We lease welding stations to small fabrication shops and service them on site. We need a collaborative welding robot arm for the stations' tables.

1. Volume: 1,500 arms a year, at no more than €15,000 each ex works, without control cabinet and welding set.
2. Reach 1,300 mm; payload 10 kg at the tool face, torch and holder included.
3. Every axis turns at 100°/s or faster. Base and wrist turn at least 300° each way, the elbow 140°. Repeatability ±0.2 mm.
4. With the torch and all that stays on the table, no more than 40 kg: two people lift it.
5. The tables take M12 screws and 10 mm dowels on a 50 mm grid. The arm may cover 300 x 300 mm of it, cable aside.
6. Our cabinet gives 48 V, 250 W on average, 15 A steadily and 30 A for a second, through an M23 connector with RS-485 data and an enable line. It cuts the power 0.5 s after an emergency stop.
7. Tool face to ISO 9409-1-50-4-M6, with an 8-pin M8 socket beside it for 12 or 24 V, 0.6 A. The torch is our 250 A air-cooled machine torch with a 28 mm handle that has a 4 mm locating hole. No welding current may reach the arm.
8. Work is laid by hand, so the arm must find the ends of each seam from 600 mm away before it welds.
9. People work beside it: ISO 10218-1 and ISO/TS 15066 apply. If the power fails at standstill, the tool face may sink by 50 mm at most. A fitter must be able to free any axis without power.
10. IP54, including whatever the arm carries.
11. Our fitters replace a drive on site with hand tools. We will stock no more than four kinds of drive.
12. We expect a machine builder with its own machining, sheet metal, painting and electronics assembly, and regular suppliers of castings, forgings, profiles, plastics, rubber and drive components.

The designer's answer:

## What each axis has to hold

The shoulder is worst off with the arm stretched out. The tool face then lies up to 1,332 mm from its axis, where the payload alone asks 10 x 9.81 x 1.332 = 131 N m. With the links, and the torch counted on top, I estimate 265 N m, and 123 N m at the elbow. At wrist 1 the tool face lies up to 148 mm from the axis: 10 x 9.81 x 0.148 = 15 N m. The wrist's own links, about 4.4 kg, add 6 N m at most.

| Axis | Holds, N m | Drive, rated / peak, N m | Motor needs / gives, N m | Speed |
|---|---|---|---|---|
| Base | no weight | 281 / 330 | 3.86 / 3.9 | 120°/s |
| Shoulder | 265 | 281 / 330 | 3.86 / 3.9 | 120°/s |
| Elbow | 123 | 140 / 150 | 1.93 / 2.0 | 180°/s |
| Wrists 1 to 3 | 21 at most | 39 / 54 | 0.54 / 0.6 | 180°/s |

The motor's need is the rated torque / 101 / 0.72, for ratio and efficiency. At 20 rpm the large motor turns at 2,020 rpm and generates 16.7 x 2.02 = 34 V, which 48 V can drive.

## Links side by side, three sizes of drive

Upper arm and forearm lie beside each other, 127.8 mm apart between centrelines, so the elbow folds to 160° either way. A forked elbow would stop the forearm much earlier.

| Choice | Taken | Rejected, and why |
|---|---|---|
| Drive sizes | three: 2 large, 1 medium, 3 small | One size: large gears and motors in the wrists add 3 x 3.5 = 10.5 kg, for 46 kg even before the elbow grows |
| Gear | strain wave | Planetary: 3 arcminutes of play is 1.1 mm at 1,300 mm |
| Power-off hold | pin in a star wheel | Friction brake: 2.6 N m at 35 mm radius needs a spring of about 190 N, held off all day |
| Arms | tube with bonded ends | Cast arm: a 5 mm wall weighs about 1.9 kg over the upper arm's 438 mm; the tube weighs 1.2 kg |
| Contact sensing | motor current | Six torque sensors at an assumed €300 take 12% of the price |

## Inside a joint

From output to cap lie the output flange, gear, bulkhead, motor, end shield, brake, encoder rings and drive board. The gear's crossed rollers carry the link. At the base they also take about 265 N m of tilt, which the gear supplier must confirm.

The gear pushes the hollow motor shaft either way with an estimated 210 N. The rear bearing takes this between shoulders and retaining rings; the front one slides on a wave washer. One encoder reads the motor, another the output, so each joint knows its angle within a turn at power-up; which turn it is in has to be remembered. Aluminium blocks lead heat from the large and medium drive boards into their end shields.

## Holding without power

A spring lifts a Ø14 pin head into the path of a four-armed star on the motor shaft. An arm comes round within 90°, which is 0.89° at the joint. With shoulder, elbow and wrist 1 sinking together, that is 0.0156 x (1,332 + 720 + 148) = 34 mm before the pins catch. Two arms would give 68 mm, over the limit even before the star slips.

The star sits between friction washers, so a stop from speed slips instead of breaking teeth. A solenoid holds the pin down in service. With the cap off, a finger on its button does the same.

## Housings, tubes and seams

Milled from solid, one large housing would start as an 11 kg block. The price rules that out. Pressure-die tools would have only 1,500 to 4,500 housings of each size a year to pay for them. I take gravity die casting with a sand core, and leave 1.5 mm of stock on the bores.

The upper tube is Ø107.95 x 3.175. Its ends are bored to Ø102.5; there 330 N m gives 330,000 / 23,100 = 14 MPa. The screw hole triples that to 43 MPa, under half the alloy's fatigue strength of about 95 MPa.

Each joint couples through ten hexagon screws in keyholes. On the large joint, M5 screws at 7 kN each hold 10 x 7,000 x 0.15 x 0.066 = 690 N m by friction, against 330. The 5.5 mm seam admits a spanner over the 4.5 mm of head and washer. A split slide ring and a rubber band then close it to fingers and dust.

## What each piece is made from

| Pieces | Material | Process |
|---|---|---|
| Housings, elbow counterpart, foot | A356 | gravity die cast, machined |
| Output flanges, end shields, cable tubes, seal spacers, tube fittings, tool flange | 6061-T6 | turned, drilled or milled |
| Arm tubes | 6061-T6 | sawn, ends bored |
| Brake and heat blocks, finder saddle and case | 6063-T6 | extruded, sawn, machined |
| Torch clamp and cap | 6061-T6 | extruded, sawn, machined |
| Torch stem, finder lids | 6061-T6 | milled |
| Motor shafts, brake pins | C45 | turned, hardened, ground |
| Brake stars; friction washers | spring steel; phosphor bronze | cut from sheet |
| Caps; slide rings | PP; acetal | injection moulded |
| Seam bands; cap gaskets | NBR; closed-cell foam | moulded; die cut |
| Insulator | phenolic laminate | turned, milled |
| Base plate | S235 | laser cut, drilled, tapped, reamed |
| Brake springs | spring steel | coiled |
| Drive boards, tool board | FR4 | etched, assembled |

Gears, motors, bearings, seals, encoder rings, solenoids, connectors, torch and laser scanner are bought.

## Torch and seam finder

A 23 mm laminate insulator separates torch and arm. Screws enter it from both sides, and their heads stay 10 mm apart. Dowels at every step of the holder bring a replaced torch back to its place.

A line scanner with a 400 to 900 mm range is strapped to the forearm. It looks along the forearm, so the arm swings the torch aside and scans first. It cannot follow the arc.

Vents would cool the scanner but miss IP54, so its case is closed. The lids' screws go in from the sides and can press no gasket. Neutral-cure silicone therefore seals the lids' rims, the screw heads, the socket's thread and, under the scanner, the holes of the saddle's screws. The scanner's 3 W leave through 0.0155 m² of case, its floor not counted. At an assumed 9 W/m²K that warms the case by 3 / (0.0155 x 9) = 22 K.

## Wires that twist a full turn

Supply, data and enable wires run from board to board through the cable tubes. In a large joint the tube is 140 mm long, so one turn twists them by at most 360 / 0.140 = 2,570° a metre; 0.5 mm² fine strand should bear about 2,600. A wrist's tube is only 94 mm long, which would give 3,830. The ties there stand further apart and bring it down to an estimated 3,100, against 3,270 for the thinner wire. Margins this thin on estimated limits show nothing yet: samples have to be twisted through the arm's life before release. Torch hose and scanner cable hang outside.

## Building and swapping a joint

1. Stator and wave washer go into the housing, then the shaft with its bearings and end shield.
2. Seal, gear, output flange and cable tube follow from the front.
3. Brake, tube bearing, encoder rings and board follow from the rear.
4. The arm is coupled from the foot up: thread the wires through, pass over the screw heads, twist 12°, tighten through the seam.
5. Wires are plugged and tied, caps closed, the arm calibrated, torch and finder fitted.

To swap a joint, the fitter opens caps and seams, unties and unplugs the wires, loosens the coupling and set screws and untwists the couplings. The upper arm's flange at the shoulder is unbolted instead.

## Check against the brief

- **Volume and price:** not costed; the parts have to be priced against the €15,000 before release. Castings, three shared joint sizes and current sensing serve the price.
- **Reach:** met, 612 + 572.3 + 115.7 = 1,300 mm to the crossing of the last two axes.
- **Payload:** to be tested. On estimate 6% is in hand at the shoulder's rated torque, with the payload centred at the tool face.
- **Speed:** met by calculation for one axis at a time, 120 and 180°/s against 100; with the arm stretched out, longer moves depend on the supply.
- **Travel:** the drives give 360°, and 160° at the elbow. What the loose hose and cable leave of it is to be tested. There are no hard stops, so ISO 10218-1 asks for safety-rated axis limits, still to be worked out; they must also keep count when a freed axis is turned by hand, or its wires overtwist.
- **Repeatability:** to be tested.
- **Mass:** not shown yet. On estimate 28.9 + 1.9 + 4.7 = 35.5 kg with torch, finder and base plate leaves 4.5 kg of the 40 for hose and cables, which have to be weighed.
- **Table:** met, with a plate 250 mm square, of 300 allowed, on the 50 mm grid.
- **Supply:** to be tested. The shoulder at rated torque and full speed draws at least 281 x 2.09 / 0.72 / 48 = 17 A, so the cabinet must plan moves within 15 A and 250 W. Stopping before it cuts the power is missed on estimate: from 120°/s in 0.5 s the stretched payload alone asks 10 x 1.332² x 2.09 / 0.5 = 74 N m on top of the 265 N m of weight, 339 against the drive's 330. The controller's limit must rise, with gear and couplings checked for it.
- **Tool face and socket:** interface sizes met, with four M6 on Ø50, a Ø31.5 recess and a 6 mm pin; the socket's 12 and 24 V to be tested.
- **Welding current:** insulation to be tested. The steel base plate also joins the arm to the table: it needs an insulating layer underneath, and insulated table screws and dowels, which would otherwise bridge that layer, unless the buyer can keep the return current off the table.
- **Seam finding:** 600 mm lies within the scanner's range; accuracy to be tested.
- **People:** to be tested. The tubes pass 31 mm apart, too little for a hand, so contact detection must protect it.
- **Sinking:** missed on estimate, to be tested. The tool sinks 34 mm before the pins catch. At the shoulder 2.6 N m then still drives against about 5 N m in the star's washers, so without the gear's own friction the star slips about as far again, which would pass 50 mm. The stars need at least six arms, for about 34 x 4 / 6 x 5 / (5 - 2.6) = 47 mm if the washers grip as estimated, which has to be measured; the pins then have less time to rise between the arms of a running star, so their heads, springs and solenoids have to be worked out again. A power failure at full speed strikes the pin with an estimated 1.8 kN.
- **Freeing an axis:** met for an unloaded axis, with 2.6 N on the button, after the cap's screws are out; to be tested under load. The stretched arm presses the shoulder's star on its pin with 2.6 / 0.035 = 74 N, so a helper should take its weight first.
- **IP54:** to be tested, on the arm and on the seam finder with its plug. The finder's case is closed and sealed, and runs an estimated 22 K over the air; whether that keeps the scanner cool enough has to be tested too.
- **Service:** three kinds of drive, of four allowed: met. Hand tools open every coupling; calibrating the arm again on site is to be tested.

The model below still has four-armed stars, the 330 N m limit and an uninsulated base plate. Until these are settled, the whole arm can't be released.

design.py (build123d, millimetres) builds the pieces and their assembly, and ends with product, the parts list, where each made piece names the folder of its shop programs. Its other words: bodies: what moves as one, the first standing still; joins: how the copies of a body hold; joints: a tree, each at 0 in the pose drawn; stops: copies that meet at the end of a range; couples: gears, screws, belts and cables; followers: pushed along until they touch; springs: their two ends; cables: drawn only; order: each copy with the way it comes from, and how far; show: about six seconds of the product at work; stands: false if it is held, hung or bolted down; mounted: what a wall, door or bench holds; yearly: how many are made in a year; spec: the ratings, loads, sizes and flows of such a product; drives: what moves each axis; tools: tool points with their payload; harnesses: wires and cables with their ends, holds and runs, cut to length; tolerances: datums, sizes and fits that matter, by piece. Part 1 of 4:

FILE: design.py
"""Six-axis collaborative arm, 1300 mm reach and 10 kg payload, with a MIG torch and a seam finder."""
from dataclasses import dataclass
from functools import cache
from math import acos, cos, degrees, pi, radians, sin, tan

from build123d import *


# ---------------------------------------------------------------- axes and pose
UPPER_ARM, FOREARM = 612, 572.3
TOOL_LENGTH = 30.7
POSE = {"base": 44, "shoulder": 22.5, "elbow": 80, "wrist 1": -3.5, "wrist 2": -14, "wrist 3": 0}  # from the upright arm
TRAVEL, ELBOW_TRAVEL = 360, 160  # each way; the elbow module turns 360 too, but its two links meet past 160
GEAR_RATIO = 101  # 200 teeth on the fixed flexspline, 202 in the circular spline

# ---------------------------------------------------------------- threads and fits
PITCH = {2: 0.4, 2.5: 0.45, 3: 0.5, 4: 0.7, 5: 0.8, 6: 1, 8: 1.25}
TAP_DRILL = {2.5: 2.05, 3: 2.5, 4: 3.3, 5: 4.2, 6: 5, 8: 6.8}
CLEARANCE = {2.5: 2.9, 3: 3.4, 4: 4.5, 5: 5.5, 6: 6.6}
COUNTERBORE = {3: 6, 6: 12.5}
WASHER = {3: (3.2, 7, 0.5), 4: (4.3, 9, 0.8), 5: (5.3, 10, 1), 6: (6.4, 12, 1.6), 8: (8.4, 15, 1.6)}  # ISO 7089 and ISO 7092
SOCKET_HEAD = {2.5: (4.5, 2), 3: (5.5, 2.5), 4: (7, 3), 5: (8.5, 4), 6: (10, 5), 8: (13, 6)}  # ISO 4762: head, key
HEX_HEAD = {3: (5.5, 2), 4: (7, 2.8), 5: (8, 3.5)}  # ISO 4017: flats, height
BUTTON_HEAD = {2.5: (4.7, 1.3, 1.5), 3: (5.7, 1.65, 2)}  # ISO 7380: head, height, key
CIRCLIP = {25: (1.2, 23.9, 4.4, 3, 34.2), 28: (1.5, 26.6, 4.7, 3.2, 37.9), 30: (1.5, 28.6, 5, 3.5, 40.5),
           38: (1.75, 36, 5.8, 4.2, 50.2), 40: (1.75, 37.5, 6, 4.4, 52.6)}  # DIN 471: width, groove, lug, back, room to fit it
SPIRAL_RING = {23: (0.6, 22, 2), 25: (0.6, 23.9, 2.2), 30: (0.6, 28.7, 2.5), 40: (0.8, 38.4, 3),  # retaining rings without lugs, for shafts: thickness, groove, radial wall
               37: (0.6, 38.3, 2.5), 42: (0.8, 43.6, 3), 52: (0.8, 53.6, 3)}  # and for bores
GROOVE_PLAY, SPIRAL_GAP = 0.1, 20  # the gap in degrees
DRILL_POINT = 0.3  # of the diameter
LEAD_IN, EDGE_BREAK = 0.5, 0.3
PILOT_PLAY, BOND_PLAY, PLUG_PLAY, BEARING_PRESS = 0.08, 0.08, 0.2, 0.01  # on the diameter
CENTRING_PLAY, DOWEL_PLAY = 0.02, 0.02  # H6/h5 at the gear and the end shield, which centre the wave generator; a dowel's sliding end
FLAT_TOLERANCE = 0.012  # plus or minus, on each flat that drives a wave generator, whose bore is H7
PRELOAD = 0.2  # a wave spring is drawn flat, and so far into what it presses

# ---------------------------------------------------------------- what all joints share
SEAT_SLANT, CROWN_SLANT = 17, 6  # both rise toward the port
CAP_WALL, CAP_BEAD, CAP_BEAD_HEIGHT, SCALLOP = 2.2, 1.3, 3, 8
CAP_PANELS = ((26, 22, 0.8), (3.5, 26, 1.1))  # width, height and relief of a small cap's panel, and of the rib under its screw
GASKET, GASKET_FITTED, GASKET_WIDTH = 2, 1.35, 3.6  # closed-cell EPDM
BAND_WALL, SLIDE_WALL, NECK, SEAM_PLAY = 1.5, 1.2, 2, 0.6
LIP, LIP_HEIGHT, LIP_LEAN, LIP_PRESS, SLIDE_SPLIT = 1, 1.6, 0.8, 0.4, 0.5  # the band's greased sealing lip
BAND_STRETCH = 1  # the band's bore is so much under its seat
RING_ANGLES = [side * a for side in (1, -1) for a in range(30, 180, 30)]  # five coupling screws on each side
KEYHOLE, KEYHOLE_TWIST = {3: 7.5, 4: 9.5, 5: 10.5}, 12
SPIGOT_WALL, SLEEVE_WALL = 3, 4
CAST_STOCK, CAST_FILLET = 1.5, 2
GEAR_SCREWS, OUTPUT_SCREWS, STATOR_SLOTS, ROTOR_POLES = 12, 16, 18, 16
AIR_GAP, O_CORD, O_GROOVE = 0.5, 1, (1.4, 0.78)
SHIELD, SHIELD_PILOT, SHIELD_RELIEF, SHIELD_LIP, SHIELD_MOUTH, WAVE_WASHER = 6, 2.2, 0.3, 1.8, 2.2, 0.7
SHIELD_ANGLES, BRAKE_ANGLE, LEAD_ANGLE = (75, 160, 200, 285), 105, 255  # from the port
STAR, STAR_TEETH, STAR_LIFT = 1.52, 4, 3.2
STAR_TIP, STAR_FLANK, STAR_BLEND, STAR_CLEAR = 1.5, 24, 18, 0.5
FRICTION_WASHER, CLUTCH_SPRING, CLUTCH_WIDTH, CLUTCH_FLAT = 0.76, 1.3, 4.5, 0.8
ENCODER_STEP, SHAFT_END, SPACER = 10, 14, 20  # above the end shield
MOTOR_SENSOR, OUTPUT_SENSOR, SENSOR_GAP = 1.2, 1, 0.5  # the chips' heights; shield, shaft, ring and spacers together stray 0.3 at most
MOTOR_RING_FACE, OUTPUT_RING_FACE = SPACER - MOTOR_SENSOR - SENSOR_GAP, SPACER - OUTPUT_SENSOR - SENSOR_GAP
NONIUS_PAIRS, NONIUS_INSET, MOTOR_POLE = 32, 1.8, 2  # the output ring's master track, its sensor's middle; the motor ring's poles
HUB_SCREW, HUB_SCREW_Z = (2, 4), (1.75, 2.5)  # M2 x 4, in the motor ring and in the output ring
TUBE_COLLAR, TUBE_WALL, TUBE_COAT = 1.5, 1.5, 0.03
LINER_WALL, LINER_LENGTH, LINER_SEAT, LINER_FLANGE, LINER_FLARE = 0.5, 4.5, 4.8, 1.5, 1.2
SEAL_SPACER, SEAL_SPACER_WALL, SEAL_SPACER_PLAY = 1, 1, 0.1
BOARD, BOARD_RIM, BOARD_HOLE, BOARD_DOWEL, BOARD_DOWEL_HOLE = 1.6, 4, 3.2, (3, 28), 3.05
SPACER_FLATS, SPACER_STUD, SPACER_THREAD = 5.5, 5, 7
PIN_D, PIN_STROKE, PIN_LENGTH, PIN_HEAD_D, PIN_HEAD, PIN_SPIGOT = 5, 2.5, 12.2, 14, 2.3, (4, 2)
PIN_Z = STAR_LIFT - STAR_CLEAR - PIN_HEAD  # the head's underside, pushed down
PIN_BUSH = (PIN_D, 8, 8)  # hardened drill bush, DIN 179
BLOCK_NOSE, BLOCK_HEEL, BLOCK_BACK, BLOCK_WIDTH, BLOCK_HEIGHT = 6.5, -1.5, 11, 24, 19  # from the pin
BLOCK_UNDER = PIN_Z + PIN_HEAD + PIN_STROKE
BLOCK_FLOOR, HEAD_ROOM = BLOCK_UNDER + PIN_BUSH[2], PIN_HEAD_D + 1
BLOCK_SCREWS, BLOCK_GRIP = ((6.8, 8), (6.8, -8)), 11
SOLENOID_D, SOLENOID_LENGTH, SOLENOID_THREAD, SOLENOID_PITCH, SOLENOID_NOSE = 16, 18, 10, 0.75, 3.5
PLUNGER_D, PLUNGER_ROD, PLUNGER_TAIL, PLUNGER_BUTTON, POLE_Z = 7, 2.5, 4, 6, 5
SPRING_D, SPRING_WIRE, SPRING_COILS, SPRING_FITTED, SPRING_FREE, SPRING_POCKET = 5.4, 0.4, 4, 5, 10, 6
SPRING_DEPTH = SPRING_FITTED - PIN_Z
HEAT_NOSE, HEAT_BACK, HEAT_UNDER, HEAT_CLEAR, HEAT_SCREW_END = 7.5, 19.5, 6.5, 1, 5  # the heat block, from the tip of its nose
FILLER, FILLER_WIDTH = SPACER - BLOCK_HEIGHT, {"Large": 19, "Medium": 17}
HEAT_SPAN = {"Large": (-34, 12), "Medium": (-17, 15)}  # along y, under the board's motor bridge


@dataclass(frozen=True)
class Shell:
    """The outside of a T housing: z runs from the output face to the cap, the port lies on +x."""
    d: float
    cross: float  # output face to the port's axis
    port: float  # joint axis to the port's face
    port_d: float
    blend: float
    seat: float  # port's axis to the middle of the cap seat
    crown: float  # port's axis to the middle of the cap's crown
    wall: float


@dataclass(frozen=True)
class Size:
    """A joint module. What lies inside it is"""
    name: str
    shell: Shell
    cap_lean: float
    cap_shoulder: float
    post_r: float
    posts: tuple  # angle and length of each cap post
    m: int  # thread of the coupling and gear screws
    rim: float
    gap: float  # room for the spanner at the seam
    spigot_d: float
    ring_pcd: float
    ring_screw: int
    gear: int  # frame size of the strain wave gear
    gear_z: float
    gear_d: float
    gear_length: float
    gear_pcd: float
    gear_screw: int
    pitch_d: float
    spline_d: float
    spline_w: float
    out_pcd: float
    out_screw: int
    race_d: float
    brim: float
    bearing: tuple  # number, bore, outside, width
    steady: tuple
    shaft_bore: float
    tube_seal: float  # width
    stator_d: float
    stator_bore: float
    stack: float
    winding: float
    bulkhead: float
    bearing_z: float
    shield_m: int
    brake_r: float
    clutch: int  # N on the brake's friction washers
    lead_notch: float
    board_flat: float
    dowels: tuple  # x and y of the two pins that locate the board
    pole: float  # width of a pole on the output ring
    motor_pairs: int  # pole pairs on the motor ring
    torque: tuple  # rated, peak, N m
    speed: int

    r = property(lambda s: s.shell.d / 2)
    start_z = property(lambda s: s.rim + s.gap)
    spigot = property(lambda s: 2 * s.m)
    seat_z = property(lambda s: s.gear_z + s.gear_length)
    race_z = property(lambda s: s.gear_z + s.spline_w)
    shaft_d = property(lambda s: s.bearing[1])
    tube_d = property(lambda s: s.steady[1])
    cam_bore = property(lambda s: s.shaft_d - 2)
    cam_flats = property(lambda s: s.shaft_d - 4)
    clutch_flats = property(lambda s: s.shaft_d - 2 * CLUTCH_FLAT)
    cam_z = property(lambda s: s.gear_z + s.m + 1)
    cam_top = property(lambda s: s.race_z + 6)
    rotor_bore = property(lambda s: s.shaft_d + 5)
    seal_d = property(lambda s: s.bearing[2] - 2)
    stack_z = property(lambda s: s.bearing_z + s.bearing[3] + 1.5)
    shield_z = property(lambda s: s.stack_z + s.stack + s.winding + 1.5)
    deck = property(lambda s: s.shield_z + SHIELD)
    front_floor = property(lambda s: s.bearing_z - WAVE_WASHER)
    rear_top = property(lambda s: s.deck - SHIELD_LIP)
    rear_z = property(lambda s: s.rear_top - s.bearing[3])
    steady_z = property(lambda s: s.deck + SHAFT_END - s.steady[3])
    tube_seal_z = property(lambda s: s.steady_z - SEAL_SPACER - s.tube_seal)
    cooled = property(lambda s: s.name in HEAT_SPAN)
    room_r = property(lambda s: s.r - s.shell.wall)
    star_z = property(lambda s: s.deck + STAR_LIFT)
    board_z = property(lambda s: s.deck + SPACER)
    board_r = property(lambda s: s.post_r + BOARD_RIM)
    shield_flat = property(lambda s: s.post_r - 4)
    lead_r = property(lambda s: s.stator_d / 2 - 5)
    encoder_r = property(lambda s: s.shaft_d / 2 + 7.5)
    ring_grip = property(lambda s: s.rim + WASHER[s.m][2])
    ring_engaged = property(lambda s: s.ring_screw - s.ring_grip)
    notch_r = property(lambda s: s.lead_r + 3)
    tube_end = property(lambda s: s.board_z + BOARD + 0.4)
    locating_screw = property(lambda s: 16 if s.m == 5 else 12)
    shield_screw = property(lambda s: 12)


LARGE = Size("Large", Shell(d=151, cross=90, port=86, port_d=149, blend=10, seat=52, crown=81, wall=5),
             cap_lean=4, cap_shoulder=12, post_r=63, posts=((30, 27), (90, 22), (150, 17), (210, 17), (270, 22), (330, 27)),
             m=5, rim=4, gap=5.5, spigot_d=120, ring_pcd=132, ring_screw=16,
             gear=32, gear_z=9, gear_d=142, gear_length=42, gear_pcd=132, gear_screw=35, pitch_d=81,
             spline_d=110, spline_w=14, out_pcd=100, out_screw=30, race_d=117, brim=3.6,
             bearing=(6808, 40, 52, 7), steady=(6705, 25, 32, 4), shaft_bore=28, tube_seal=4,
             stator_d=115, stator_bore=70, stack=25, winding=8, bulkhead=7, bearing_z=67.5, shield_m=4,
             brake_r=38, clutch=570, lead_notch=14, board_flat=59, dowels=((31.5, 54.5), (-40, -48.5)), pole=2, motor_pairs=40,
             torque=(281, 330), speed=120)
MEDIUM = Size("Medium", Shell(d=117, cross=66, port=68, port_d=116, blend=9, seat=41, crown=71, wall=4),
              cap_lean=5, cap_shoulder=12, post_r=47, posts=((45, 21), (135, 14), (225, 14), (315, 21)),
              m=4, rim=3, gap=4.5, spigot_d=92, ring_pcd=102, ring_screw=12,
              gear=25, gear_z=7, gear_d=110, gear_length=34, gear_pcd=102, gear_screw=30, pitch_d=64,
              spline_d=85, spline_w=10, out_pcd=77, out_screw=25, race_d=90, brim=3.3,
              bearing=(6806, 30, 42, 7), steady=(6703, 17, 23, 4), shaft_bore=20, tube_seal=3,
              stator_d=94, stator_bore=58, stack=17, winding=7, bulkhead=6, bearing_z=47.5, shield_m=3,
              brake_r=32, clutch=340, lead_notch=14, board_flat=41, dowels=((38, -20), (-42, 21)), pole=1.5, motor_pairs=32,
              torque=(140, 150), speed=180)
SMALL = Size("Small", Shell(d=90, cross=61.5, port=54.2, port_d=89, blend=8, seat=33, crown=59, wall=4),
             cap_lean=4, cap_shoulder=11, post_r=35, posts=((60, 20), (180, 15), (300, 20)),
             m=3, rim=2.5, gap=3.5, spigot_d=68, ring_pcd=76, ring_screw=10,
             gear=17, gear_z=5, gear_d=80, gear_length=26.5, gear_pcd=74, gear_screw=25, pitch_d=43,
             spline_d=60, spline_w=6.5, out_pcd=54, out_screw=16, race_d=64, brim=3,
             bearing=(6805, 25, 37, 7), steady=(6702, 15, 21, 4), shaft_bore=18, tube_seal=3,
             stator_d=68, stator_bore=44, stack=13, winding=4.5, bulkhead=5.5, bearing_z=37, shield_m=3,
             brake_r=27.5, clutch=110, lead_notch=10, board_flat=29, dowels=((26, 14), (-25, -25)), pole=1.28, motor_pairs=28,
             torque=(39, 54), speed=180)
SEAL_WIDTH = 4

# ---------------------------------------------------------------- foot
SHOULDER_HEIGHT = 127.3
FOOT_TOP = SHOULDER_HEIGHT - LARGE.shell.cross
FOOT_D, FOOT_RIM, FOOT_PAD, FOOT_PAD_WIDTH = 190, 6, 15, 20
FOOT_PCD, FOOT_HOLE, FOOT_BOLT = 170, 8.5, 25  # four M8
SPOT_FACE, FOOT_SPOT_D, INLET_SPOT_D = 1, 15.5, 30
PLATE, PLATE_SIDE, PLATE_TURN = 9.53, 250, 25
ANCHOR_PITCH, ANCHOR_HOLE, ANCHOR_PIN = 200, 13.5, 10  # four M12 and two dowels hold the plate on a table's 50 grid
ARM_CABLE_D, FERRITE_SIDE, FERRITE_LENGTH, FERRITE_DROOP = 9, 28, 40, 15
FERRITE_PANEL, FERRITE_RELIEF, FERRITE_SEAM, FERRITE_LATCH, FERRITE_COLLAR = (17, 30, 3), 0.8, 0.5, (8, 2, 5), (15, 1.5)
FOOT_PIN, FOOT_PIN_ANGLES, FOOT_SLOT_LENGTH = 8, (45, 225), 10  # one pin stands in a radial slot, the other in a round seat
FOOT_FLOOR, EARTH_AT, EARTH_BOSS = 4, (0, -36), 8
CLIP_R, CLIP_ASIDE, CLIP_BORE, CLIP_WALL, CLIP_WIDTH = 34, 9, 5.6, 1.2, 9  # the P-clip on the foot's wires
INLET_ANGLE, INLET_Z, INLET_FACE, INLET_WIDTH, INLET_THREAD = -45, 19, 78, 36, 20  # M20 x 1.5

# ---------------------------------------------------------------- arm tubes and elbow counterpart
UPPER_TUBE_D, UPPER_TUBE_WALL = 107.95, 3.175
FORE_TUBE_D, FORE_TUBE_WALL = 85, 2.5
TUBE_PLUG, PLUG_WALL, TUBE_SCREW_AT = 26, 5, 8  # bonded length
TUBE_SIZING, SIZED_LENGTH = 0.9, TUBE_PLUG + 2  # each end is cut so much over the raw bore, which strays 0.6
TUBE_FLANGE, TUBE_FLANGE_COLLAR, FLANGE_SCREW = 5, 4, 12
ELBOW = Shell(d=117, cross=61.8, port=68, port_d=108, blend=9, seat=41, crown=71, wall=4)
ELBOW_SPIGOT_D, ELBOW_PCD = 86, 97
ELBOW_FACE, ELBOW_LEDGE, ELBOW_LEDGE_R = 13, 8, 42
ELBOW_DECK = MEDIUM.deck + BOARD + ELBOW.cross - MEDIUM.shell.cross

# ---------------------------------------------------------------- tool flange: ISO 9409-1-50-4-M6
TOOL_BODY, TOOL_EDGE, TOOL_RIM_D, TOOL_RECESS_D, TOOL_RECESS, TOOL_PCD, TOOL_PIN = 24.2, 4, 63, 31.5, 6, 50, 6
TOOL_ROOM, TOOL_THREAD = 18, 7.5
TOOL_SOCKET_Z, TOOL_SOCKET_FACE, TOOL_SOCKET_FLAT, TOOL_SOCKET_THREAD = 10.5, 42.5, 14, 8  # M8 x 1
TOOL_BOARD_D, TOOL_BOARD_Z, TOOL_BOARD_SCREWS = 60, 13.4, ((0, 23), (0, -23))
TOOL_TIE, TIE_PITCH, TIE_HOLE = (-2, 13), 7, 3.2  # a cable tie passes through two holes

# ---------------------------------------------------------------- torch and holder; z runs out of the tool flange
INSULATOR_D, INSULATOR_RIM, INSULATOR = 76, 15, 23
STEM_WIDTH, STEM_NECK, STEM_DEPTH, STEM_HEAD, STEM_BLEND, STEM_SCREW_Y = 50, 24, 24, 16, 10, 8
STEM_Z = TOOL_LENGTH + INSULATOR
LAP, LAP_SCREW_Y = 18, 6
STEM_DOWEL, STEM_DOWEL_Y, LAP_DOWEL, LAP_DOWEL_Z, TORCH_DOWEL, TORCH_DOWEL_PROUD = 5, 19, 3, 4, 4, 3
CLAMP_Z, CLAMP_HEIGHT, CLAMP_LENGTH, CLAMP_WIDTH, CLAMP_SLIT = 100, 48, 82, 60, 1
CLAMP_SCREW_X, CLAMP_SCREW_Z = 30, 18.5
TORCH_Y, TORCH_Z = -12.5, CLAMP_Z + CLAMP_HEIGHT / 2
HANDLE_D, HANDLE_BACK, HANDLE_FRONT, HOSE_D = 28, -98, 62, 21
NECK_D, NECK_BORE, NECK_NUT_D, NECK_NUT = 13, 6, 21, 22
NECK_STRAIGHT, NECK_RADIUS, NECK_BEND, NECK_END = 95, 60, 35, 31
NOZZLE_D, NOZZLE_MOUTH, NOZZLE_LENGTH = 19, 15.5, 54

# ---------------------------------------------------------------- seam finder; x along the forearm, z away from it
FINDER_AT, FINDER_TURN = 334, 16
FINDER_SIDE, FINDER_WIDTH, FINDER_WALL, FINDER_Z = 62, 42, 3, 49
FINDER_MIDDLE = FINDER_Z + FINDER_SIDE / 2
LID, LID_SPIGOT, LID_SCREW_PITCH = 1.5, 5, 31
WINDOW_D, WINDOW, WINDOW_HOLE = 24, 1.5, 20
SCANNER = (38, 26, 44)
STRAP_WIDTH, STRAP, STRAP_Z = 9, 0.7, 47
FINDER_SOCKET_THREAD, FINDER_PLUG, FINDER_CABLE_D = 16, 66, 9.5  # M16 x 1
FINDER_PLUG_RIM = (28, 36, 5)

# ---------------------------------------------------------------- sockets on the boards: x and y of the mouth, and the way it faces
SOCKETS = {"Large": {"tube": (-50, 2, 270), "port": (43, 12, 270), "motor": (14, -46, 180), "brake": (11, 40, 0)},
           "Medium": {"tube": (-38, -4, 270), "port": (29, 14, 270), "motor": (3, -33, 180), "brake": (11, 33, 0)},
           "Small": {"tube": (23.5, -4, 270), "port": (-20, 11, 0), "motor": (-20, -14, 300), "brake": (9, 25, 90)},
           "Tool": {"bus": (-19, -2, 90), "outlet": (12, -14, 90)}}
TOOL_NETS = ("AI2", "AI3", "DI9", "DI8", "+24V", "DO9", "DO8", "GND")  # pins 1 to 8 of the tool socket
HEAVY, LIGHT = "Micro-Fit 2x5", "Nano-Fit 2x3"  # the bus plugs up to the elbow, and beyond it
BUS_PINS = {HEAVY: {1: "+48V", 2: "+48V", 6: "+48V", 3: "GND", 7: "GND", 8: "GND", 4: "BUS_A", 9: "BUS_B", 10: "RUN"},
            LIGHT: {1: "+48V", 2: "GND", 3: "BUS_A", 6: "BUS_B", 5: "RUN"}}
PLUGS = {"Large": {"tube": HEAVY, "port": HEAVY, "motor": "Mega-Fit 2x2", "brake": "JST PH 2"},
         "Medium": {"tube": LIGHT, "port": HEAVY, "motor": "MR30", "brake": "JST PH 2"},
         "Small": {"tube": LIGHT, "port": LIGHT, "motor": "Micro-Fit 1x3", "brake": "JST PH 2"},
         "Tool": {"bus": LIGHT, "outlet": "JST GH 8"}}
MOTOR_PINS = {"Mega-Fit 2x2": (2, 4, 3), "MR30": (1, 2, 3), "Micro-Fit 1x3": (1, 2, 3)}  # U, V, W
PEGS = {HEAVY: (3, 4.6, (3.85, -3.85)), LIGHT: (1.7, 3.25, (2.5, -2.5)), "Micro-Fit 1x3": (3, 4.6, (0,)), "Mega-Fit 2x2": (3, 8.6, (0,))}  # hole, behind the mouth, aside


# ================================================================ drawing helpers
UP = (Align.CENTER, Align.CENTER, Align.MIN)
DOWN = (Align.CENTER, Align.CENTER, Align.MAX)
FLIP = Rot(180, 0, 0)


def polar(r, angle, z=0):
    return Vector(r * cos(radians(angle)), r * sin(radians(angle)), z)


def circle_of(pcd, angles, z=0):
    return [Rot(0, 0, a) * Pos(pcd / 2, 0, z) for a in angles]


def evenly(count, first=0):
    return [first + 360 * k / count for k in range(count)]


def radial(r, angle, z):
    """A place on a round wall, its z pointing outward."""
    return Rot(0, 0, angle) * Pos(r, 0, z) * Rot(0, 90, 0)


def chamfered(points):
    """The corners of a half section; a third number chamfers its corner."""
    out = []
    for before, point, after in zip(points[-1:] + points[:-1], points, points[1:] + points[:1]):
        here = Vector(*point[:2])
        cut = [here + (Vector(*p[:2]) - here).normalized() * point[2] for p in (before, after)] if len(point) > 2 else [here]
        out += [(p.X, p.Y) for p in cut]
    return out


def half_section(points, radius=0):
    """The sketch of (r, z) points to revolve about z; radius rounds the corners that lie off the axis."""
    with BuildSketch(Plane.XZ) as sketch:
        Polygon(*chamfered(points), align=None)
        if radius:
            fillet([v for v in sketch.vertices() if v.X > 0], radius)
    return sketch.sketch


def ring_profile(bore, d, length, z=0, edge=0):
    corners = [(bore / 2, z), (d / 2, z), (d / 2, z + length), (bore / 2, z + length)]
    return [(*c, edge) for c in corners] if edge else corners


def tap_depths(m, engaged):
    """Depth of the thread and of the drilled hole under a screw that enters so far."""
    thread = round(engaged + 1.5 * PITCH[m] + 0.05, 1)
    return thread, round(thread + 1.5 * PITCH[m] + 0.1, 1)


def bored(places, d, depth, above=0):
    """Flat-ended or through holes down the -z of each place."""
    with Locations(*[p * Pos(0, 0, above) for p in places]):
        Cylinder(d / 2, depth + above, align=DOWN, mode=Mode.SUBTRACT)


def drilled(places, drill, depth, d=0, finished=0):
    """Blind holes that end in the drill's point, tapped or reamed to d over their first part."""
    mouth = [(drill / 2, -finished), (d / 2, -finished), (d / 2, 0)] if d else [(drill / 2, 0)]
    hole = revolve(half_section([(0, -depth - DRILL_POINT * drill), (drill / 2, -depth), *mouth, (0, 0)]), Axis.Z, mode=Mode.PRIVATE)
    with Locations(*places):
        add(hole, mode=Mode.SUBTRACT)


def tapped(places, m, engaged):
    thread, hole = tap_depths(m, engaged)
    drilled(places, TAP_DRILL[m], hole, m, thread)


def reamed(places, d, depth, play=0):
    """Blind holes for dowels that enter so far."""
    drilled(places, d - 0.2, depth + 1.5, d + play, depth + 0.5)


def slanted(z, angle):
    return Plane(Pos(0, 0, z) * Rot(0, -angle, 0))


def oval(r, plane):
    """What a slanted plane cuts from an upright cylinder."""
    with BuildSketch(plane) as sketch:
        Ellipse(r / plane.z_dir.Z, r)
    return sketch.sketch


# ================================================================ housings
def port_frame(shell):
    """On the port's face: z points out of it, x toward the output end."""
    return Pos(shell.port, 0, shell.cross) * Rot(0, 90, 0)


def cap_seat(shell):
    return slanted(shell.cross + shell.seat, SEAT_SLANT)


def shell_top(shell):
    return shell.cross + shell.d / 2 + 3 * shell.blend


@cache
def tee(shell, beyond=25):
    """Barrel and port, blended, and longer than the housing at all three ends."""
    with BuildPart() as part:
        with Locations(Pos(0, 0, -beyond) * Rot(0, 0, 180)):
            Cylinder(shell.d / 2, shell_top(shell) + beyond, align=UP)
        with Locations(port_frame(shell) * Pos(0, 0, beyond)):
            Cylinder(shell.port_d / 2, shell.port + beyond, align=DOWN)
        fillet(part.edges().filter_by(GeomType.BSPLINE), shell.blend)
    return part.part


@cache
def skin(shell, stock=0):
    with BuildPart() as part:
        add(tee(shell))
        split(bisect_by=Plane.XY.offset(-stock), keep=Keep.TOP)
        split(bisect_by=cap_seat(shell).offset(stock), keep=Keep.BOTTOM)
        split(bisect_by=Plane.YZ.offset(shell.port + stock), keep=Keep.BOTTOM)
    return part.part


@cache
def housing_room(s):
    """What the sand core leaves: gear room, motor room, and the pocket behind the port through which the wires climb."""
    hub_r, hub_top, floor = s.bearing[2] / 2 + 3, s.bearing_z + s.bearing[3], s.seat_z + s.bulkhead
    gear_r, throat_r = s.gear_d / 2 - CAST_STOCK, s.bearing[2] / 2 - 2 - CAST_STOCK
    motor_r, rear_r = s.stator_d / 2 - CAST_STOCK, s.room_r - CAST_STOCK
    wall_top, ledge = s.seat_z + 3 * s.m + 2, s.shield_z + CAST_STOCK
    sleeve_r, top = s.stator_d / 2 + SLEEVE_WALL, shell_top(s.shell)
    with BuildPart() as part:
        with Locations(port_frame(s.shell) * Pos(0, 0, 5)):
            Cylinder(s.spigot_d / 2 - 2, s.shell.port, align=DOWN)
        revolve(half_section([(0, 0), (s.r, 0), (s.r, wall_top), (sleeve_r, wall_top + s.r - sleeve_r), (sleeve_r, ledge), (0, ledge)]),
                Axis.Z, mode=Mode.SUBTRACT)
        revolve(half_section([(0, -5), (gear_r, -5), (gear_r, s.seat_z - CAST_STOCK), (throat_r, s.seat_z - CAST_STOCK),
                              (throat_r, hub_top), (hub_r, hub_top), (hub_r, floor), (motor_r, floor), (motor_r, ledge),
                              (rear_r, ledge), (rear_r, top), (0, top)], CAST_FILLET), Axis.Z)
    return part.part


def gear_bores(s):
    """Gear seat and seal seat."""
    seal_top = s.seat_z + SEAL_WIDTH
    return [(0, -5), (2 * s.r, -5), (2 * s.r, s.start_z + NECK), (s.r - BAND_WALL, s.start_z + NECK), (s.r - BAND_WALL, s.start_z),
            (s.gear_d / 2, s.start_z, LEAD_IN), (s.gear_d / 2, s.seat_z), (s.seal_d / 2, s.seat_z, LEAD_IN), (s.seal_d / 2, seal_top), (0, seal_top)]


def motor_bores(s):
    """Shield seat, stator seat, bearing seat and the rib under its wave washer."""
    seat_r, rib_r, top = s.bearing[2] / 2, s.bearing[2] / 2 - 2, shell_top(s.shell)
    mouth = s.bearing_z + s.bearing[3]
    return [(0, top), (s.room_r, top), (s.room_r, s.shield_z), (s.stator_d / 2, s.shield_z, LEAD_IN), (s.stator_d / 2, s.stack_z),
            (seat_r + LEAD_IN + s.stack_z - mouth, s.stack_z), (seat_r, mouth - LEAD_IN), (seat_r, s.front_floor),
            (rib_r, s.front_floor), (rib_r, s.seat_z), (0, s.seat_z)]


def gear_holes(s):
    return [p * FLIP for p in circle_of(s.gear_pcd, evenly(GEAR_SCREWS, 15), s.seat_z)]


def shield_holes(s):
    return circle_of(s.gear_pcd, SHIELD_ANGLES, s.shield_z)


def ring_holes(frame, pcd):
    return [frame * p for p in circle_of(pcd, RING_ANGLES)]


def locating_hole(s, frame, d):
    return frame * radial(d / 2, 180, -s.m)


def coupling_seat(s, frame, d):
    """The side of a coupling that holds the screws: spigot bore, ten threads, and the thread of the locating screw."""
    spigot_bore(frame, s.spigot_d, s.spigot + 0.5)
    tapped(ring_holes(frame, s.ring_pcd), s.m, s.ring_engaged)
    bored([locating_hole(s, frame, d)], s.m, (d - s.spigot_d) / 2 + 1, above=4)


def spigot_bore(frame, d, depth):
    bored([frame], d, depth)
    with Locations(frame):
        Cone(d / 2, d / 2 + LEAD_IN, LEAD_IN, align=DOWN, mode=Mode.SUBTRACT)


@cache
def make_housing(s):
    with BuildPart() as part:
        add(skin(s.shell))
        add(housing_room(s), mode=Mode.SUBTRACT)
        revolve(half_section(gear_bores(s)), Axis.Z, mode=Mode.SUBTRACT)
        revolve(half_section(motor_bores(s)), Axis.Z, mode=Mode.SUBTRACT)
        tapped(gear_holes(s), s.m, gear_engaged(s))
        tapped(shield_holes(s), s.shield_m, s.shield_screw - SHIELD)
        coupling_seat(s, port_frame(s.shell), s.shell.port_d)
    return part.part


def gear_engaged(s):
    return s.race_z + 1 + s.gear_screw - s.seat_z


# ================================================================ caps and seams
def cap_z(shell):
    """Height of the middle of a cap's rim."""
    return shell.cross + shell.seat + GASKET_FITTED / cos(radians(SEAT_SLANT))


def cap_body(s, inset=0):
    """A cap's outside, or what lies so far inside it; the origin is the middle of the rim."""
    crown = s.shell.cross + s.shell.crown - cap_z(s.shell)
    with BuildPart() as part:
        loft([oval(s.r - inset, slanted(0, SEAT_SLANT)), oval(s.r - s.cap_lean - inset, slanted(crown - inset, CROWN_SLANT))])
        fillet(part.faces().sort_by(Axis.Z)[-1].edges(), s.cap_shoulder - inset)
    return part.part


def cap_screws(s):
    """Where the screw heads bear, in the cap's frame."""
    return [Rot(0, 0, a) * Pos(s.post_r, 0, s.board_z + BOARD + length + CAP_WALL - cap_z(s.shell)) for a, length in s.posts]


def scallop(grow=0):
    with BuildPart() as part:
        with BuildSketch(Plane.XY.offset(-grow)):
            with Locations((10, 0)):
                SlotCenterToCenter(20, SCALLOP + 2 * grow)
        extrude(amount=16, taper=-4)
    return part.part


def cap_panel(s, width, height, proud):
    """A raised field on a small cap's tall side."""
    with BuildPart() as part:
        add(cap_body(s, -proud))
        with BuildSketch(Plane.YZ.offset(-s.r / 2)) as panel:
            with Locations((0, height - s.r * tan(radians(SEAT_SLANT)))):
                Trapezoid(width + 3, 2 * height, 88, align=(Align.CENTER, Align.MAX))
            fillet(panel.vertices(), min(2, width / 4))
        extrude(amount=-s.r, mode=Mode.INTERSECT)
        split(bisect_by=slanted(1, SEAT_SLANT), keep=Keep.TOP)
    return part.part


@cache
def cap_outside(s):
    bead = ((CAP_BEAD, 0), (CAP_BEAD - 0.1, CAP_BEAD_HEIGHT - 0.6), (CAP_BEAD - 0.5, CAP_BEAD_HEIGHT), (-CAP_WALL + 0.3, CAP_BEAD_HEIGHT + 0.8))
    recess = scallop()
    with BuildPart() as part:
        add(cap_body(s))
        loft([oval(s.r + out, slanted(z, SEAT_SLANT)) for out, z in bead], ruled=True)
        for panel in CAP_PANELS if s is SMALL else ():
            add(cap_panel(s, *panel))
        with Locations(*cap_screws(s)):
            add(recess, mode=Mode.SUBTRACT)
    return part.part


@cache
def cap_room(s):
    boss = scallop(CAP_WALL)
    with BuildPart() as part:
        add(cap_body(s, CAP_WALL))
        with Locations(*cap_screws(s)):
            add(boss, mode=Mode.SUBTRACT)
            Cylinder(CLEARANCE[3] / 2, CAP_WALL + 1, align=DOWN)
    return part.part


@cache
def make_cap(s):
    with BuildPart() as part:
        add(cap_outside(s))
        add(cap_room(s), mode=Mode.SUBTRACT)
    return part.part


@cache
def make_cap_gasket(s):
    stretch = 1 / cos(radians(SEAT_SLANT))
    with BuildPart() as part:
        with BuildSketch():
            Ellipse(s.r * stretch, s.r)
            Ellipse((s.r - GASKET_WIDTH) * stretch, s.r - GASKET_WIDTH, mode=Mode.SUBTRACT)
        extrude(amount=GASKET)
    return part.part


def band_z(s):
    return s.rim - LIP_PRESS


def seam_band_profile(s):
    """From the tip of the lip, up the outside and down the bore."""
    r, bore_r, top = s.r + 0.2, s.r - BAND_WALL - BAND_STRETCH / 2, s.start_z + NECK - band_z(s)
    return [(r - LIP_LEAN, 0), (r, LIP_HEIGHT), (r, top), (bore_r, top), (bore_r, LIP_HEIGHT), (r - LIP - 0.2, LIP_HEIGHT), (r - LIP_LEAN - LIP, 0)]


@cache
def make_seam_band(s):
    """Grips the housing's neck; its lip, drawn free, presses on the rim of the flange."""
    with BuildPart() as part:
        revolve(half_section(seam_band_profile(s)), Axis.Z)
    return part.part


def slide_ring_profile(s):
    r, width, draft = s.r - BAND_WALL, s.gap - SEAM_PLAY, 0.06
    return [(r - SLIDE_WALL, 0), (r, 0), (r - draft, width), (r - SLIDE_WALL + draft, width)]


@cache
def make_slide_ring(s):
    """Carries the band across the gap. Split, so that it opens over the seam once the coupling is tight."""
    with BuildPart() as part:
        revolve(half_section(slide_ring_profile(s)), Axis.Z, 360 - degrees(SLIDE_SPLIT / s.r))
    return part.part


# ================================================================ output
def output_flange_profile(s):
    spigot_r, hub_r, pilot = (s.spigot_d - PILOT_PLAY) / 2, s.spline_d / 2 + 2, s.gear_z + 2
    bore_r = (s.tube_d + BOND_PLAY) / 2
    return [(bore_r, 0, LEAD_IN), (s.spigot_d / 2 - SPIGOT_WALL, 0), (s.spigot_d / 2 - SPIGOT_WALL, -s.spigot, EDGE_BREAK),
            (spigot_r, -s.spigot, LEAD_IN), (spigot_r, 0), (s.r, 0, EDGE_BREAK), (s.r, s.rim, EDGE_BREAK), (hub_r, s.rim),
            (hub_r, pilot, EDGE_BREAK), (s.spline_d / 2, pilot, LEAD_IN), (s.spline_d / 2, s.gear_z), (bore_r, s.gear_z, EDGE_BREAK)]


def keyholes(s):
    """Ten keyholes through a rim that lies on z = 0."""
    with BuildSketch() as sketch:
        for angle in RING_ANGLES:
            SlotArc(Edge.make_circle(s.ring_pcd / 2, start_angle=angle % 360, end_angle=angle % 360 + KEYHOLE_TWIST), CLEARANCE[s.m])
            with Locations(polar(s.ring_pcd / 2, angle + KEYHOLE_TWIST)):
                Circle(KEYHOLE[s.m] / 2)
    extrude(sketch.sketch, s.rim, dir=(0, 0, 1), mode=Mode.SUBTRACT)


def locating_notch(s):
    with Locations((-s.spigot_d / 2, 0, -1)):
        Box(4 * SPIGOT_WALL, s.m + 0.2, s.spigot, align=DOWN, mode=Mode.SUBTRACT)


def output_holes(s):
    return circle_of(s.out_pcd, evenly(OUTPUT_SCREWS, 180 / OUTPUT_SCREWS))


@cache
def make_output_flange(s):
    with BuildPart() as part:
        revolve(half_section(output_flange_profile(s)), Axis.Z)
        bored([p * FLIP for p in output_holes(s)], CLEARANCE[s.m], s.gear_z)
        keyholes(s)
        locating_notch(s)
    return part.part


def cable_tube_profile(s):
    r, end, seat = s.tube_d / 2, s.tube_end, (s.tube_d - TUBE_COAT) / 2  # its hard coat brings it to a push fit in the bearing
    bore_r, liner_r, first = r - TUBE_WALL, r - TUBE_WALL + LINER_WALL + BOND_PLAY / 2, LINER_SEAT - TUBE_COLLAR
    return [(liner_r, -TUBE_COLLAR, EDGE_BREAK), (r + 2, -TUBE_COLLAR, EDGE_BREAK), (r + 2, 0), (seat, 0), (seat, end, EDGE_BREAK), (liner_r, end, EDGE_BREAK),
            (liner_r, end - LINER_SEAT), (bore_r, end - LINER_SEAT), (bore_r, first), (liner_r, first)]


@cache
def make_cable_tube(s):
    """Shields the wires from the motor shaft, and brings the output angle to the board."""
    with BuildPart() as part:
        revolve(half_section(cable_tube_profile(s)), Axis.Z)
    return part.part


# ================================================================ motor shaft and end shield
# The rear bearing fixes the shaft against the gear's thrust, 210 N at most either way: each of its rings lies between a shoulder and a retaining ring.
# The front bearing slides in the housing, on a wave washer that holds the rear one against the shield's lip.
def cam_ring(s):
    """Thickness and groove of the ring under the wave generator, and the room to fit it."""
    if s.cam_bore in SPIRAL_RING:  # lugs would not go inside the size 17 gear's thin bearing, 30.3 x 41.7 x 6.2
        thickness, groove, wall = SPIRAL_RING[s.cam_bore]
        return thickness, groove, s.cam_bore + 2 * wall
    thickness, groove, _, _, room = CIRCLIP[s.cam_bore]
    return thickness, groove, room


def circlip_places(s):
    """Underside, thickness and groove of the retaining rings: under the wave generator, under and over the brake."""
    cam, brake = cam_ring(s)[:2], CIRCLIP[s.shaft_d][:2]
    return [(s.cam_z - cam[0], *cam), (s.star_z - FRICTION_WASHER - brake[0], *brake), (s.star_z + STAR + FRICTION_WASHER + CLUTCH_SPRING, *brake)]


def circlip_grooves(s):
    """Start, width and diameter of each groove; its play lies on the side that bears no load."""
    return [(z - GROOVE_PLAY * (k == 2), thickness + GROOVE_PLAY, d) for k, (z, thickness, d) in enumerate(circlip_places(s))]


def shaft_groove(s):
    """Start, width and diameter of the groove over the rear bearing's inner ring."""
    thickness, d, _ = SPIRAL_RING[s.shaft_d]
    return s.rear_top - GROOVE_PLAY, thickness + GROOVE_PLAY, d


def shield_groove(s):
    """The same under its outer ring, in the shield's frame."""
    thickness, d, _ = SPIRAL_RING[s.bearing[2]]
    return s.rear_z - thickness - s.shield_z, thickness + GROOVE_PLAY, d


def motor_shaft_profile(s):
    start, end, step = s.gear_z + 0.8, s.deck + SHAFT_END, s.deck + ENCODER_STEP
    bore_r, cam_r, seat_r, rotor_r = s.shaft_bore / 2, (s.cam_bore - 0.03) / 2, (s.shaft_d + BEARING_PRESS) / 2, (s.rotor_bore - BOND_PLAY) / 2
    shoulder_r, collar_r, end_r, clutch_r = s.shaft_d / 2 + 1.5, s.rotor_bore / 2 + 1.5, (s.shaft_d - 1 - CENTRING_PLAY) / 2, s.shaft_d / 2 - 0.05
    steady_r = (s.steady[2] - BEARING_PRESS) / 2
    front, rear, floor = s.bearing_z + s.bearing[3], s.rear_top, s.tube_seal_z
    return [(bore_r, start, EDGE_BREAK), (cam_r, start, EDGE_BREAK), (cam_r, s.cam_top), (seat_r, s.cam_top, LEAD_IN), (seat_r, front),
            (shoulder_r, front), (shoulder_r, front + 0.5), (collar_r, front + 0.5), (collar_r, s.stack_z), (rotor_r, s.stack_z),
            (rotor_r, s.stack_z + s.stack + LEAD_IN, LEAD_IN), (shoulder_r, s.stack_z + s.stack + LEAD_IN), (shoulder_r, s.rear_z),
            (seat_r, s.rear_z), (seat_r, rear), (clutch_r, rear + LEAD_IN), (clutch_r, step), (end_r, step), (end_r, end, EDGE_BREAK),
            (steady_r, end, EDGE_BREAK), (steady_r, floor), (bore_r, floor)]


@cache
def make_motor_shaft(s):
    with BuildPart() as part:
        revolve(half_section(motor_shaft_profile(s)), Axis.Z)
        for z, width, d in (*circlip_grooves(s), shaft_groove(s)):
            revolve(half_section(ring_profile(d, s.shaft_d + 2, width, z)), Axis.Z, mode=Mode.SUBTRACT)
        with Locations(*circle_of(s.cam_flats, (0, 180), s.cam_top)):  # two flats drive the wave generator
            Box(3, s.shaft_d, s.cam_top, align=(Align.MIN, Align.CENTER, Align.MAX), mode=Mode.SUBTRACT)
        with Locations(*circle_of(s.clutch_flats, (90, 270), s.star_z - FRICTION_WASHER)):  # and two the brake's friction washers
            Box(3, s.shaft_d, SHAFT_END, align=(Align.MIN, Align.CENTER, Align.MIN), mode=Mode.SUBTRACT)
    return part.part


def seal_spacer_profile(s):
    return ring_profile(s.steady[2] - 2 * SEAL_SPACER_WALL, s.steady[2] - SEAL_SPACER_PLAY, SEAL_SPACER)


@cache
def make_seal_spacer(s):
    """Lies between the tube seal's steel case and the tube bearing's outer ring, and keeps the seal off the inner ring."""
    with BuildPart() as part:
        revolve(half_section(seal_spacer_profile(s)), Axis.Z)
    return part.part


def end_shield_profile(s):
    """z = 0 is the face that sits in the housing."""
    seat_r, hub, r = s.bearing[2] / 2, s.rear_z - SHIELD_MOUTH - s.shield_z, s.room_r - CENTRING_PLAY / 2
    return [(seat_r, hub, LEAD_IN), (seat_r + 3, hub, EDGE_BREAK), (seat_r + 3, 0), (r, 0, LEAD_IN), (r, SHIELD_PILOT), (r - SHIELD_RELIEF, SHIELD_PILOT),
            (r - SHIELD_RELIEF, SHIELD, EDGE_BREAK), (seat_r - 3, SHIELD, EDGE_BREAK), (seat_r - 3, SHIELD - SHIELD_LIP), (seat_r, SHIELD - SHIELD_LIP)]


def brake_frame(s, z=0):
    return Rot(0, 0, BRAKE_ANGLE) * Pos(s.brake_r, 0, z)


def post_holes(s, z=0):
    return circle_of(2 * s.post_r, [a for a, _ in s.posts], z)


def board_dowels(s, z):
    return [Pos(x, y, z) for x, y in s.dowels]


def heat_frame(s, z):
    return Pos(s.encoder_r + HEAT_CLEAR, sum(HEAT_SPAN[s.name]) / 2, z)


def heat_length(s):
    return HEAT_SPAN[s.name][1] - HEAT_SPAN[s.name][0]


def heat_screws(s, z=0):
    return [Pos((HEAT_NOSE + HEAT_BACK) / 2, side * (heat_length(s) / 2 - HEAT_SCREW_END), z) for side in (1, -1)]


def shield_threads(s):
    under_block = [heat_frame(s, SHIELD) * p for p in heat_screws(s)] if s.cooled else []
    return post_holes(s, SHIELD) + [brake_frame(s, SHIELD) * Pos(*p) for p in BLOCK_SCREWS] + under_block


def notch(r, angle, width):
    """A round-ended notch, open outward, in the active sketch."""
    with Locations(Rot(0, 0, angle) * Pos(r + 25, 0)):
        SlotCenterToCenter(50, width, mode=Mode.SUBTRACT)


def shield_outline(s):
    with BuildSketch() as sketch:
        with Locations((s.shield_flat, 0)):  # the wires from the port pass this flat
            Rectangle(s.shell.d, s.shell.d, align=(Align.MAX, Align.CENTER))
        notch(s.notch_r, LEAD_ANGLE, s.lead_notch)
    return sketch.sketch

@cache
def make_end_shield(s):
    z, width, d = shield_groove(s)
    with BuildPart() as part:
        revolve(half_section(end_shield_profile(s)), Axis.Z)
        bored([Pos(0, 0, z + width)], d, width)
        extrude(shield_outline(s), 2 * SHIELD, both=True, mode=Mode.INTERSECT)
        bored(circle_of(s.gear_pcd, SHIELD_ANGLES, SHIELD), CLEARANCE[s.shield_m], SHIELD)
        bored(shield_threads(s), 3, SHIELD)
        bored(board_dowels(s, SHIELD), BOARD_DOWEL[0], SHIELD)
        bored([brake_frame(s, SHIELD)], SPRING_POCKET, SPRING_DEPTH)
    return part.part


# ================================================================ brake
# The spring lifts the pin's head into the star's path with 1.3 N (2.6 pushed down), fast enough to rise between two arms at top speed.
# The solenoid, or a finger on its button, pushes it clear.
def star_outline(s):
    """A light ring with pointed arms, whose straight flanks meet the pin's head. The long blends spread the bending round the ring:
    it takes its own 0.17 J at top speed with 1160 MPa and 1.8 kN at most, and the friction washers then stop the rotor."""
    tip, ring = s.brake_r - PIN_D / 2 - STAR_CLEAR, s.shaft_d / 2 + CLUTCH_WIDTH
    root = s.shaft_d / 2
    half = STAR_TIP / 2 + (tip - root) * tan(radians(STAR_FLANK))
    with BuildSketch() as sketch:
        Circle(ring)
        with PolarLocations(0, STAR_TEETH):
            Polygon((root, -half), (tip, -STAR_TIP / 2), (tip, STAR_TIP / 2), (root, half), align=None)
        fillet([v for v in sketch.vertices() if Vector(v).length < ring + 1], STAR_BLEND)
        fillet([v for v in sketch.vertices() if Vector(v).length > tip], EDGE_BREAK)
        Circle(s.shaft_d / 2 + 0.1, mode=Mode.SUBTRACT)
    return sketch.sketch


@cache
def make_brake_star(s):
    with BuildPart() as part:
        extrude(star_outline(s), STAR)
    return part.part


@cache
def make_friction_washer(s):
    with BuildPart() as part:
        Cylinder(s.shaft_d / 2 + CLUTCH_WIDTH, FRICTION_WASHER, align=UP)
        with BuildSketch():
            Circle(s.shaft_d / 2 + 0.1)
            Rectangle(s.shaft_d + 1, s.clutch_flats + 0.2, mode=Mode.INTERSECT)
        extrude(amount=FRICTION_WASHER, mode=Mode.SUBTRACT)
    return part.part


BLOCK_SECTION = [(BLOCK_HEEL, 0), (BLOCK_BACK, 0), (BLOCK_BACK, BLOCK_HEIGHT), (-BLOCK_NOSE, BLOCK_HEIGHT), (-BLOCK_NOSE, BLOCK_UNDER), (BLOCK_HEEL, BLOCK_UNDER)]
SOLENOID_DRILL, SOLENOID_TAPPED = 9.2, 4.65


@cache
def make_brake_block():
    """Overhangs the star, and carries the pin's bush and the solenoid."""
    top = [Pos(0, 0, BLOCK_HEIGHT)]
    screws = [Pos(x, y, BLOCK_HEIGHT) for x, y in BLOCK_SCREWS]
    with BuildPart() as part:
        extrude(half_section(BLOCK_SECTION), BLOCK_WIDTH / 2, both=True)
        bored(top, PIN_BUSH[1], BLOCK_HEIGHT)
        bored(top, SOLENOID_DRILL, BLOCK_HEIGHT - BLOCK_FLOOR)
        bored(top, SOLENOID_THREAD, SOLENOID_TAPPED)
        bored([Pos(0, 0, BLOCK_UNDER)], HEAD_ROOM, BLOCK_UNDER)
        bored(screws, CLEARANCE[3], BLOCK_HEIGHT)
        bored(screws, COUNTERBORE[3], BLOCK_HEIGHT - BLOCK_GRIP)
    return part.part


def brake_pin_profile():
    """z = 0 is the head's underside; a spigot under it centres the spring."""
    r, (spigot_d, spigot) = (PIN_D - 0.04) / 2, PIN_SPIGOT
    return [(0, -spigot), (spigot_d / 2, -spigot, LEAD_IN), (spigot_d / 2, 0), (PIN_HEAD_D / 2, 0), (PIN_HEAD_D / 2, PIN_HEAD), (r, PIN_HEAD),
            (r, PIN_LENGTH, EDGE_BREAK), (0, PIN_LENGTH)]


@cache
def make_brake_pin():
    with BuildPart() as part:
        revolve(half_section(brake_pin_profile()), Axis.Z)
    return part.part


@cache
def make_brake_spring():
    with BuildPart() as part:
        revolve(half_section(ring_profile(SPRING_D - 2 * SPRING_WIRE, SPRING_D, SPRING_FITTED)), Axis.Z)
    return part.part


# ================================================================ boards
def drive_board_outline(s):
    with BuildSketch() as sketch:
        Circle(s.board_r)
        with Locations((s.board_flat, 0)):
            Rectangle(s.r, s.shell.d, align=(Align.MIN, Align.CENTER), mode=Mode.SUBTRACT)
        notch(s.lead_r + 5, LEAD_ANGLE, s.lead_notch)
        with Locations(brake_frame(s)):
            Circle(SOLENOID_D / 2 + 0.5, mode=Mode.SUBTRACT)
        Circle(s.tube_d / 2 + 0.5, mode=Mode.SUBTRACT)
    return sketch.sketch


def peg_holes(name):
    for role, (x, y, faces) in SOCKETS[name].items():
        if PLUGS[name][role] in PEGS:
            d, behind, aside = PEGS[PLUGS[name][role]]
            bored([Pos(x, y, BOARD) * Rot(0, 0, faces) * Pos(-behind, side) for side in aside], d, BOARD)


@cache
def make_drive_board(s):
    with BuildPart() as part:
        extrude(drive_board_outline(s), BOARD)
        bored(post_holes(s, BOARD), BOARD_HOLE, BOARD)
        bored(board_dowels(s, BOARD), BOARD_DOWEL_HOLE, BOARD)
        peg_holes(s.name)
    return part.part


HEAT_SECTION = [(HEAT_NOSE, 0), (HEAT_BACK, 0), (HEAT_BACK, BLOCK_HEIGHT), (0, BLOCK_HEIGHT), (0, HEAT_UNDER), (HEAT_NOSE, HEAT_UNDER)]


@cache
def make_heat_block(s):
    """Leads the motor bridge's heat from the board's underside to the end shield, on which it is bedded in paste. Its nose overhangs the brake star.
    At rated current the switches run about 30 K over the housing."""
    with BuildPart() as part:
        extrude(half_section(HEAT_SECTION), heat_length(s) / 2, both=True)
        bored(heat_screws(s, BLOCK_HEIGHT), CLEARANCE[3], BLOCK_HEIGHT)
        bored(heat_screws(s, BLOCK_HEIGHT), COUNTERBORE[3], BLOCK_HEIGHT - BLOCK_GRIP)
    return part.part


@cache
def make_gap_filler(s):
    """Laid on the heat block as a paste. It cures under the board, so that it insulates the vias and doesn't bow the board off the encoder rings."""
    with BuildPart() as part:
        with Locations((LEAD_IN, 0, 0)):
            Box(FILLER_WIDTH[s.name], heat_length(s), FILLER, align=(Align.MIN, Align.CENTER, Align.MIN))
        bored(heat_screws(s, FILLER), COUNTERBORE[3], FILLER)
    return part.part


TOOL_TIE_HOLES = tuple((TOOL_TIE[0] + side * TIE_PITCH / 2, TOOL_TIE[1]) for side in (1, -1))


def tool_board_outline():
    with BuildSketch() as sketch:
        Circle(TOOL_BOARD_D / 2)
        with Locations((TOOL_BOARD_D / 2 - 8, 0)):  # room for the back of the tool socket
            Rectangle(TOOL_BOARD_D, TOOL_BOARD_D, align=(Align.MIN, Align.CENTER), mode=Mode.SUBTRACT)
    return sketch.sketch


@cache
def make_tool_board():
    with BuildPart() as part:
        extrude(tool_board_outline(), BOARD)
        bored([Pos(x, y, BOARD) for x, y in TOOL_BOARD_SCREWS], BOARD_HOLE, BOARD)
        bored([Pos(x, y, BOARD) for x, y in TOOL_TIE_HOLES], TIE_HOLE, BOARD)
        peg_holes("Tool")
    return part.part


# ================================================================ foot
FOOT_SEAT = Pos(0, 0, FOOT_TOP) * Rot(0, 0, INLET_ANGLE)
INLET = radial(INLET_FACE, INLET_ANGLE, INLET_Z)
FOOT_BOLTS = circle_of(FOOT_PCD, evenly(4), FOOT_PAD)
FOOT_PIN_SLOT, FOOT_PIN_HOLE = circle_of(FOOT_PCD, FOOT_PIN_ANGLES, FOOT_PAD)
FOOT_PIN_FIT = FOOT_PIN + DOWEL_PLAY
EARTH = Pos(*EARTH_AT, FOOT_FLOOR + EARTH_BOSS)
CLIP = Rot(0, 0, INLET_ANGLE) * Pos(CLIP_R, CLIP_ASIDE, FOOT_FLOOR + EARTH_BOSS)
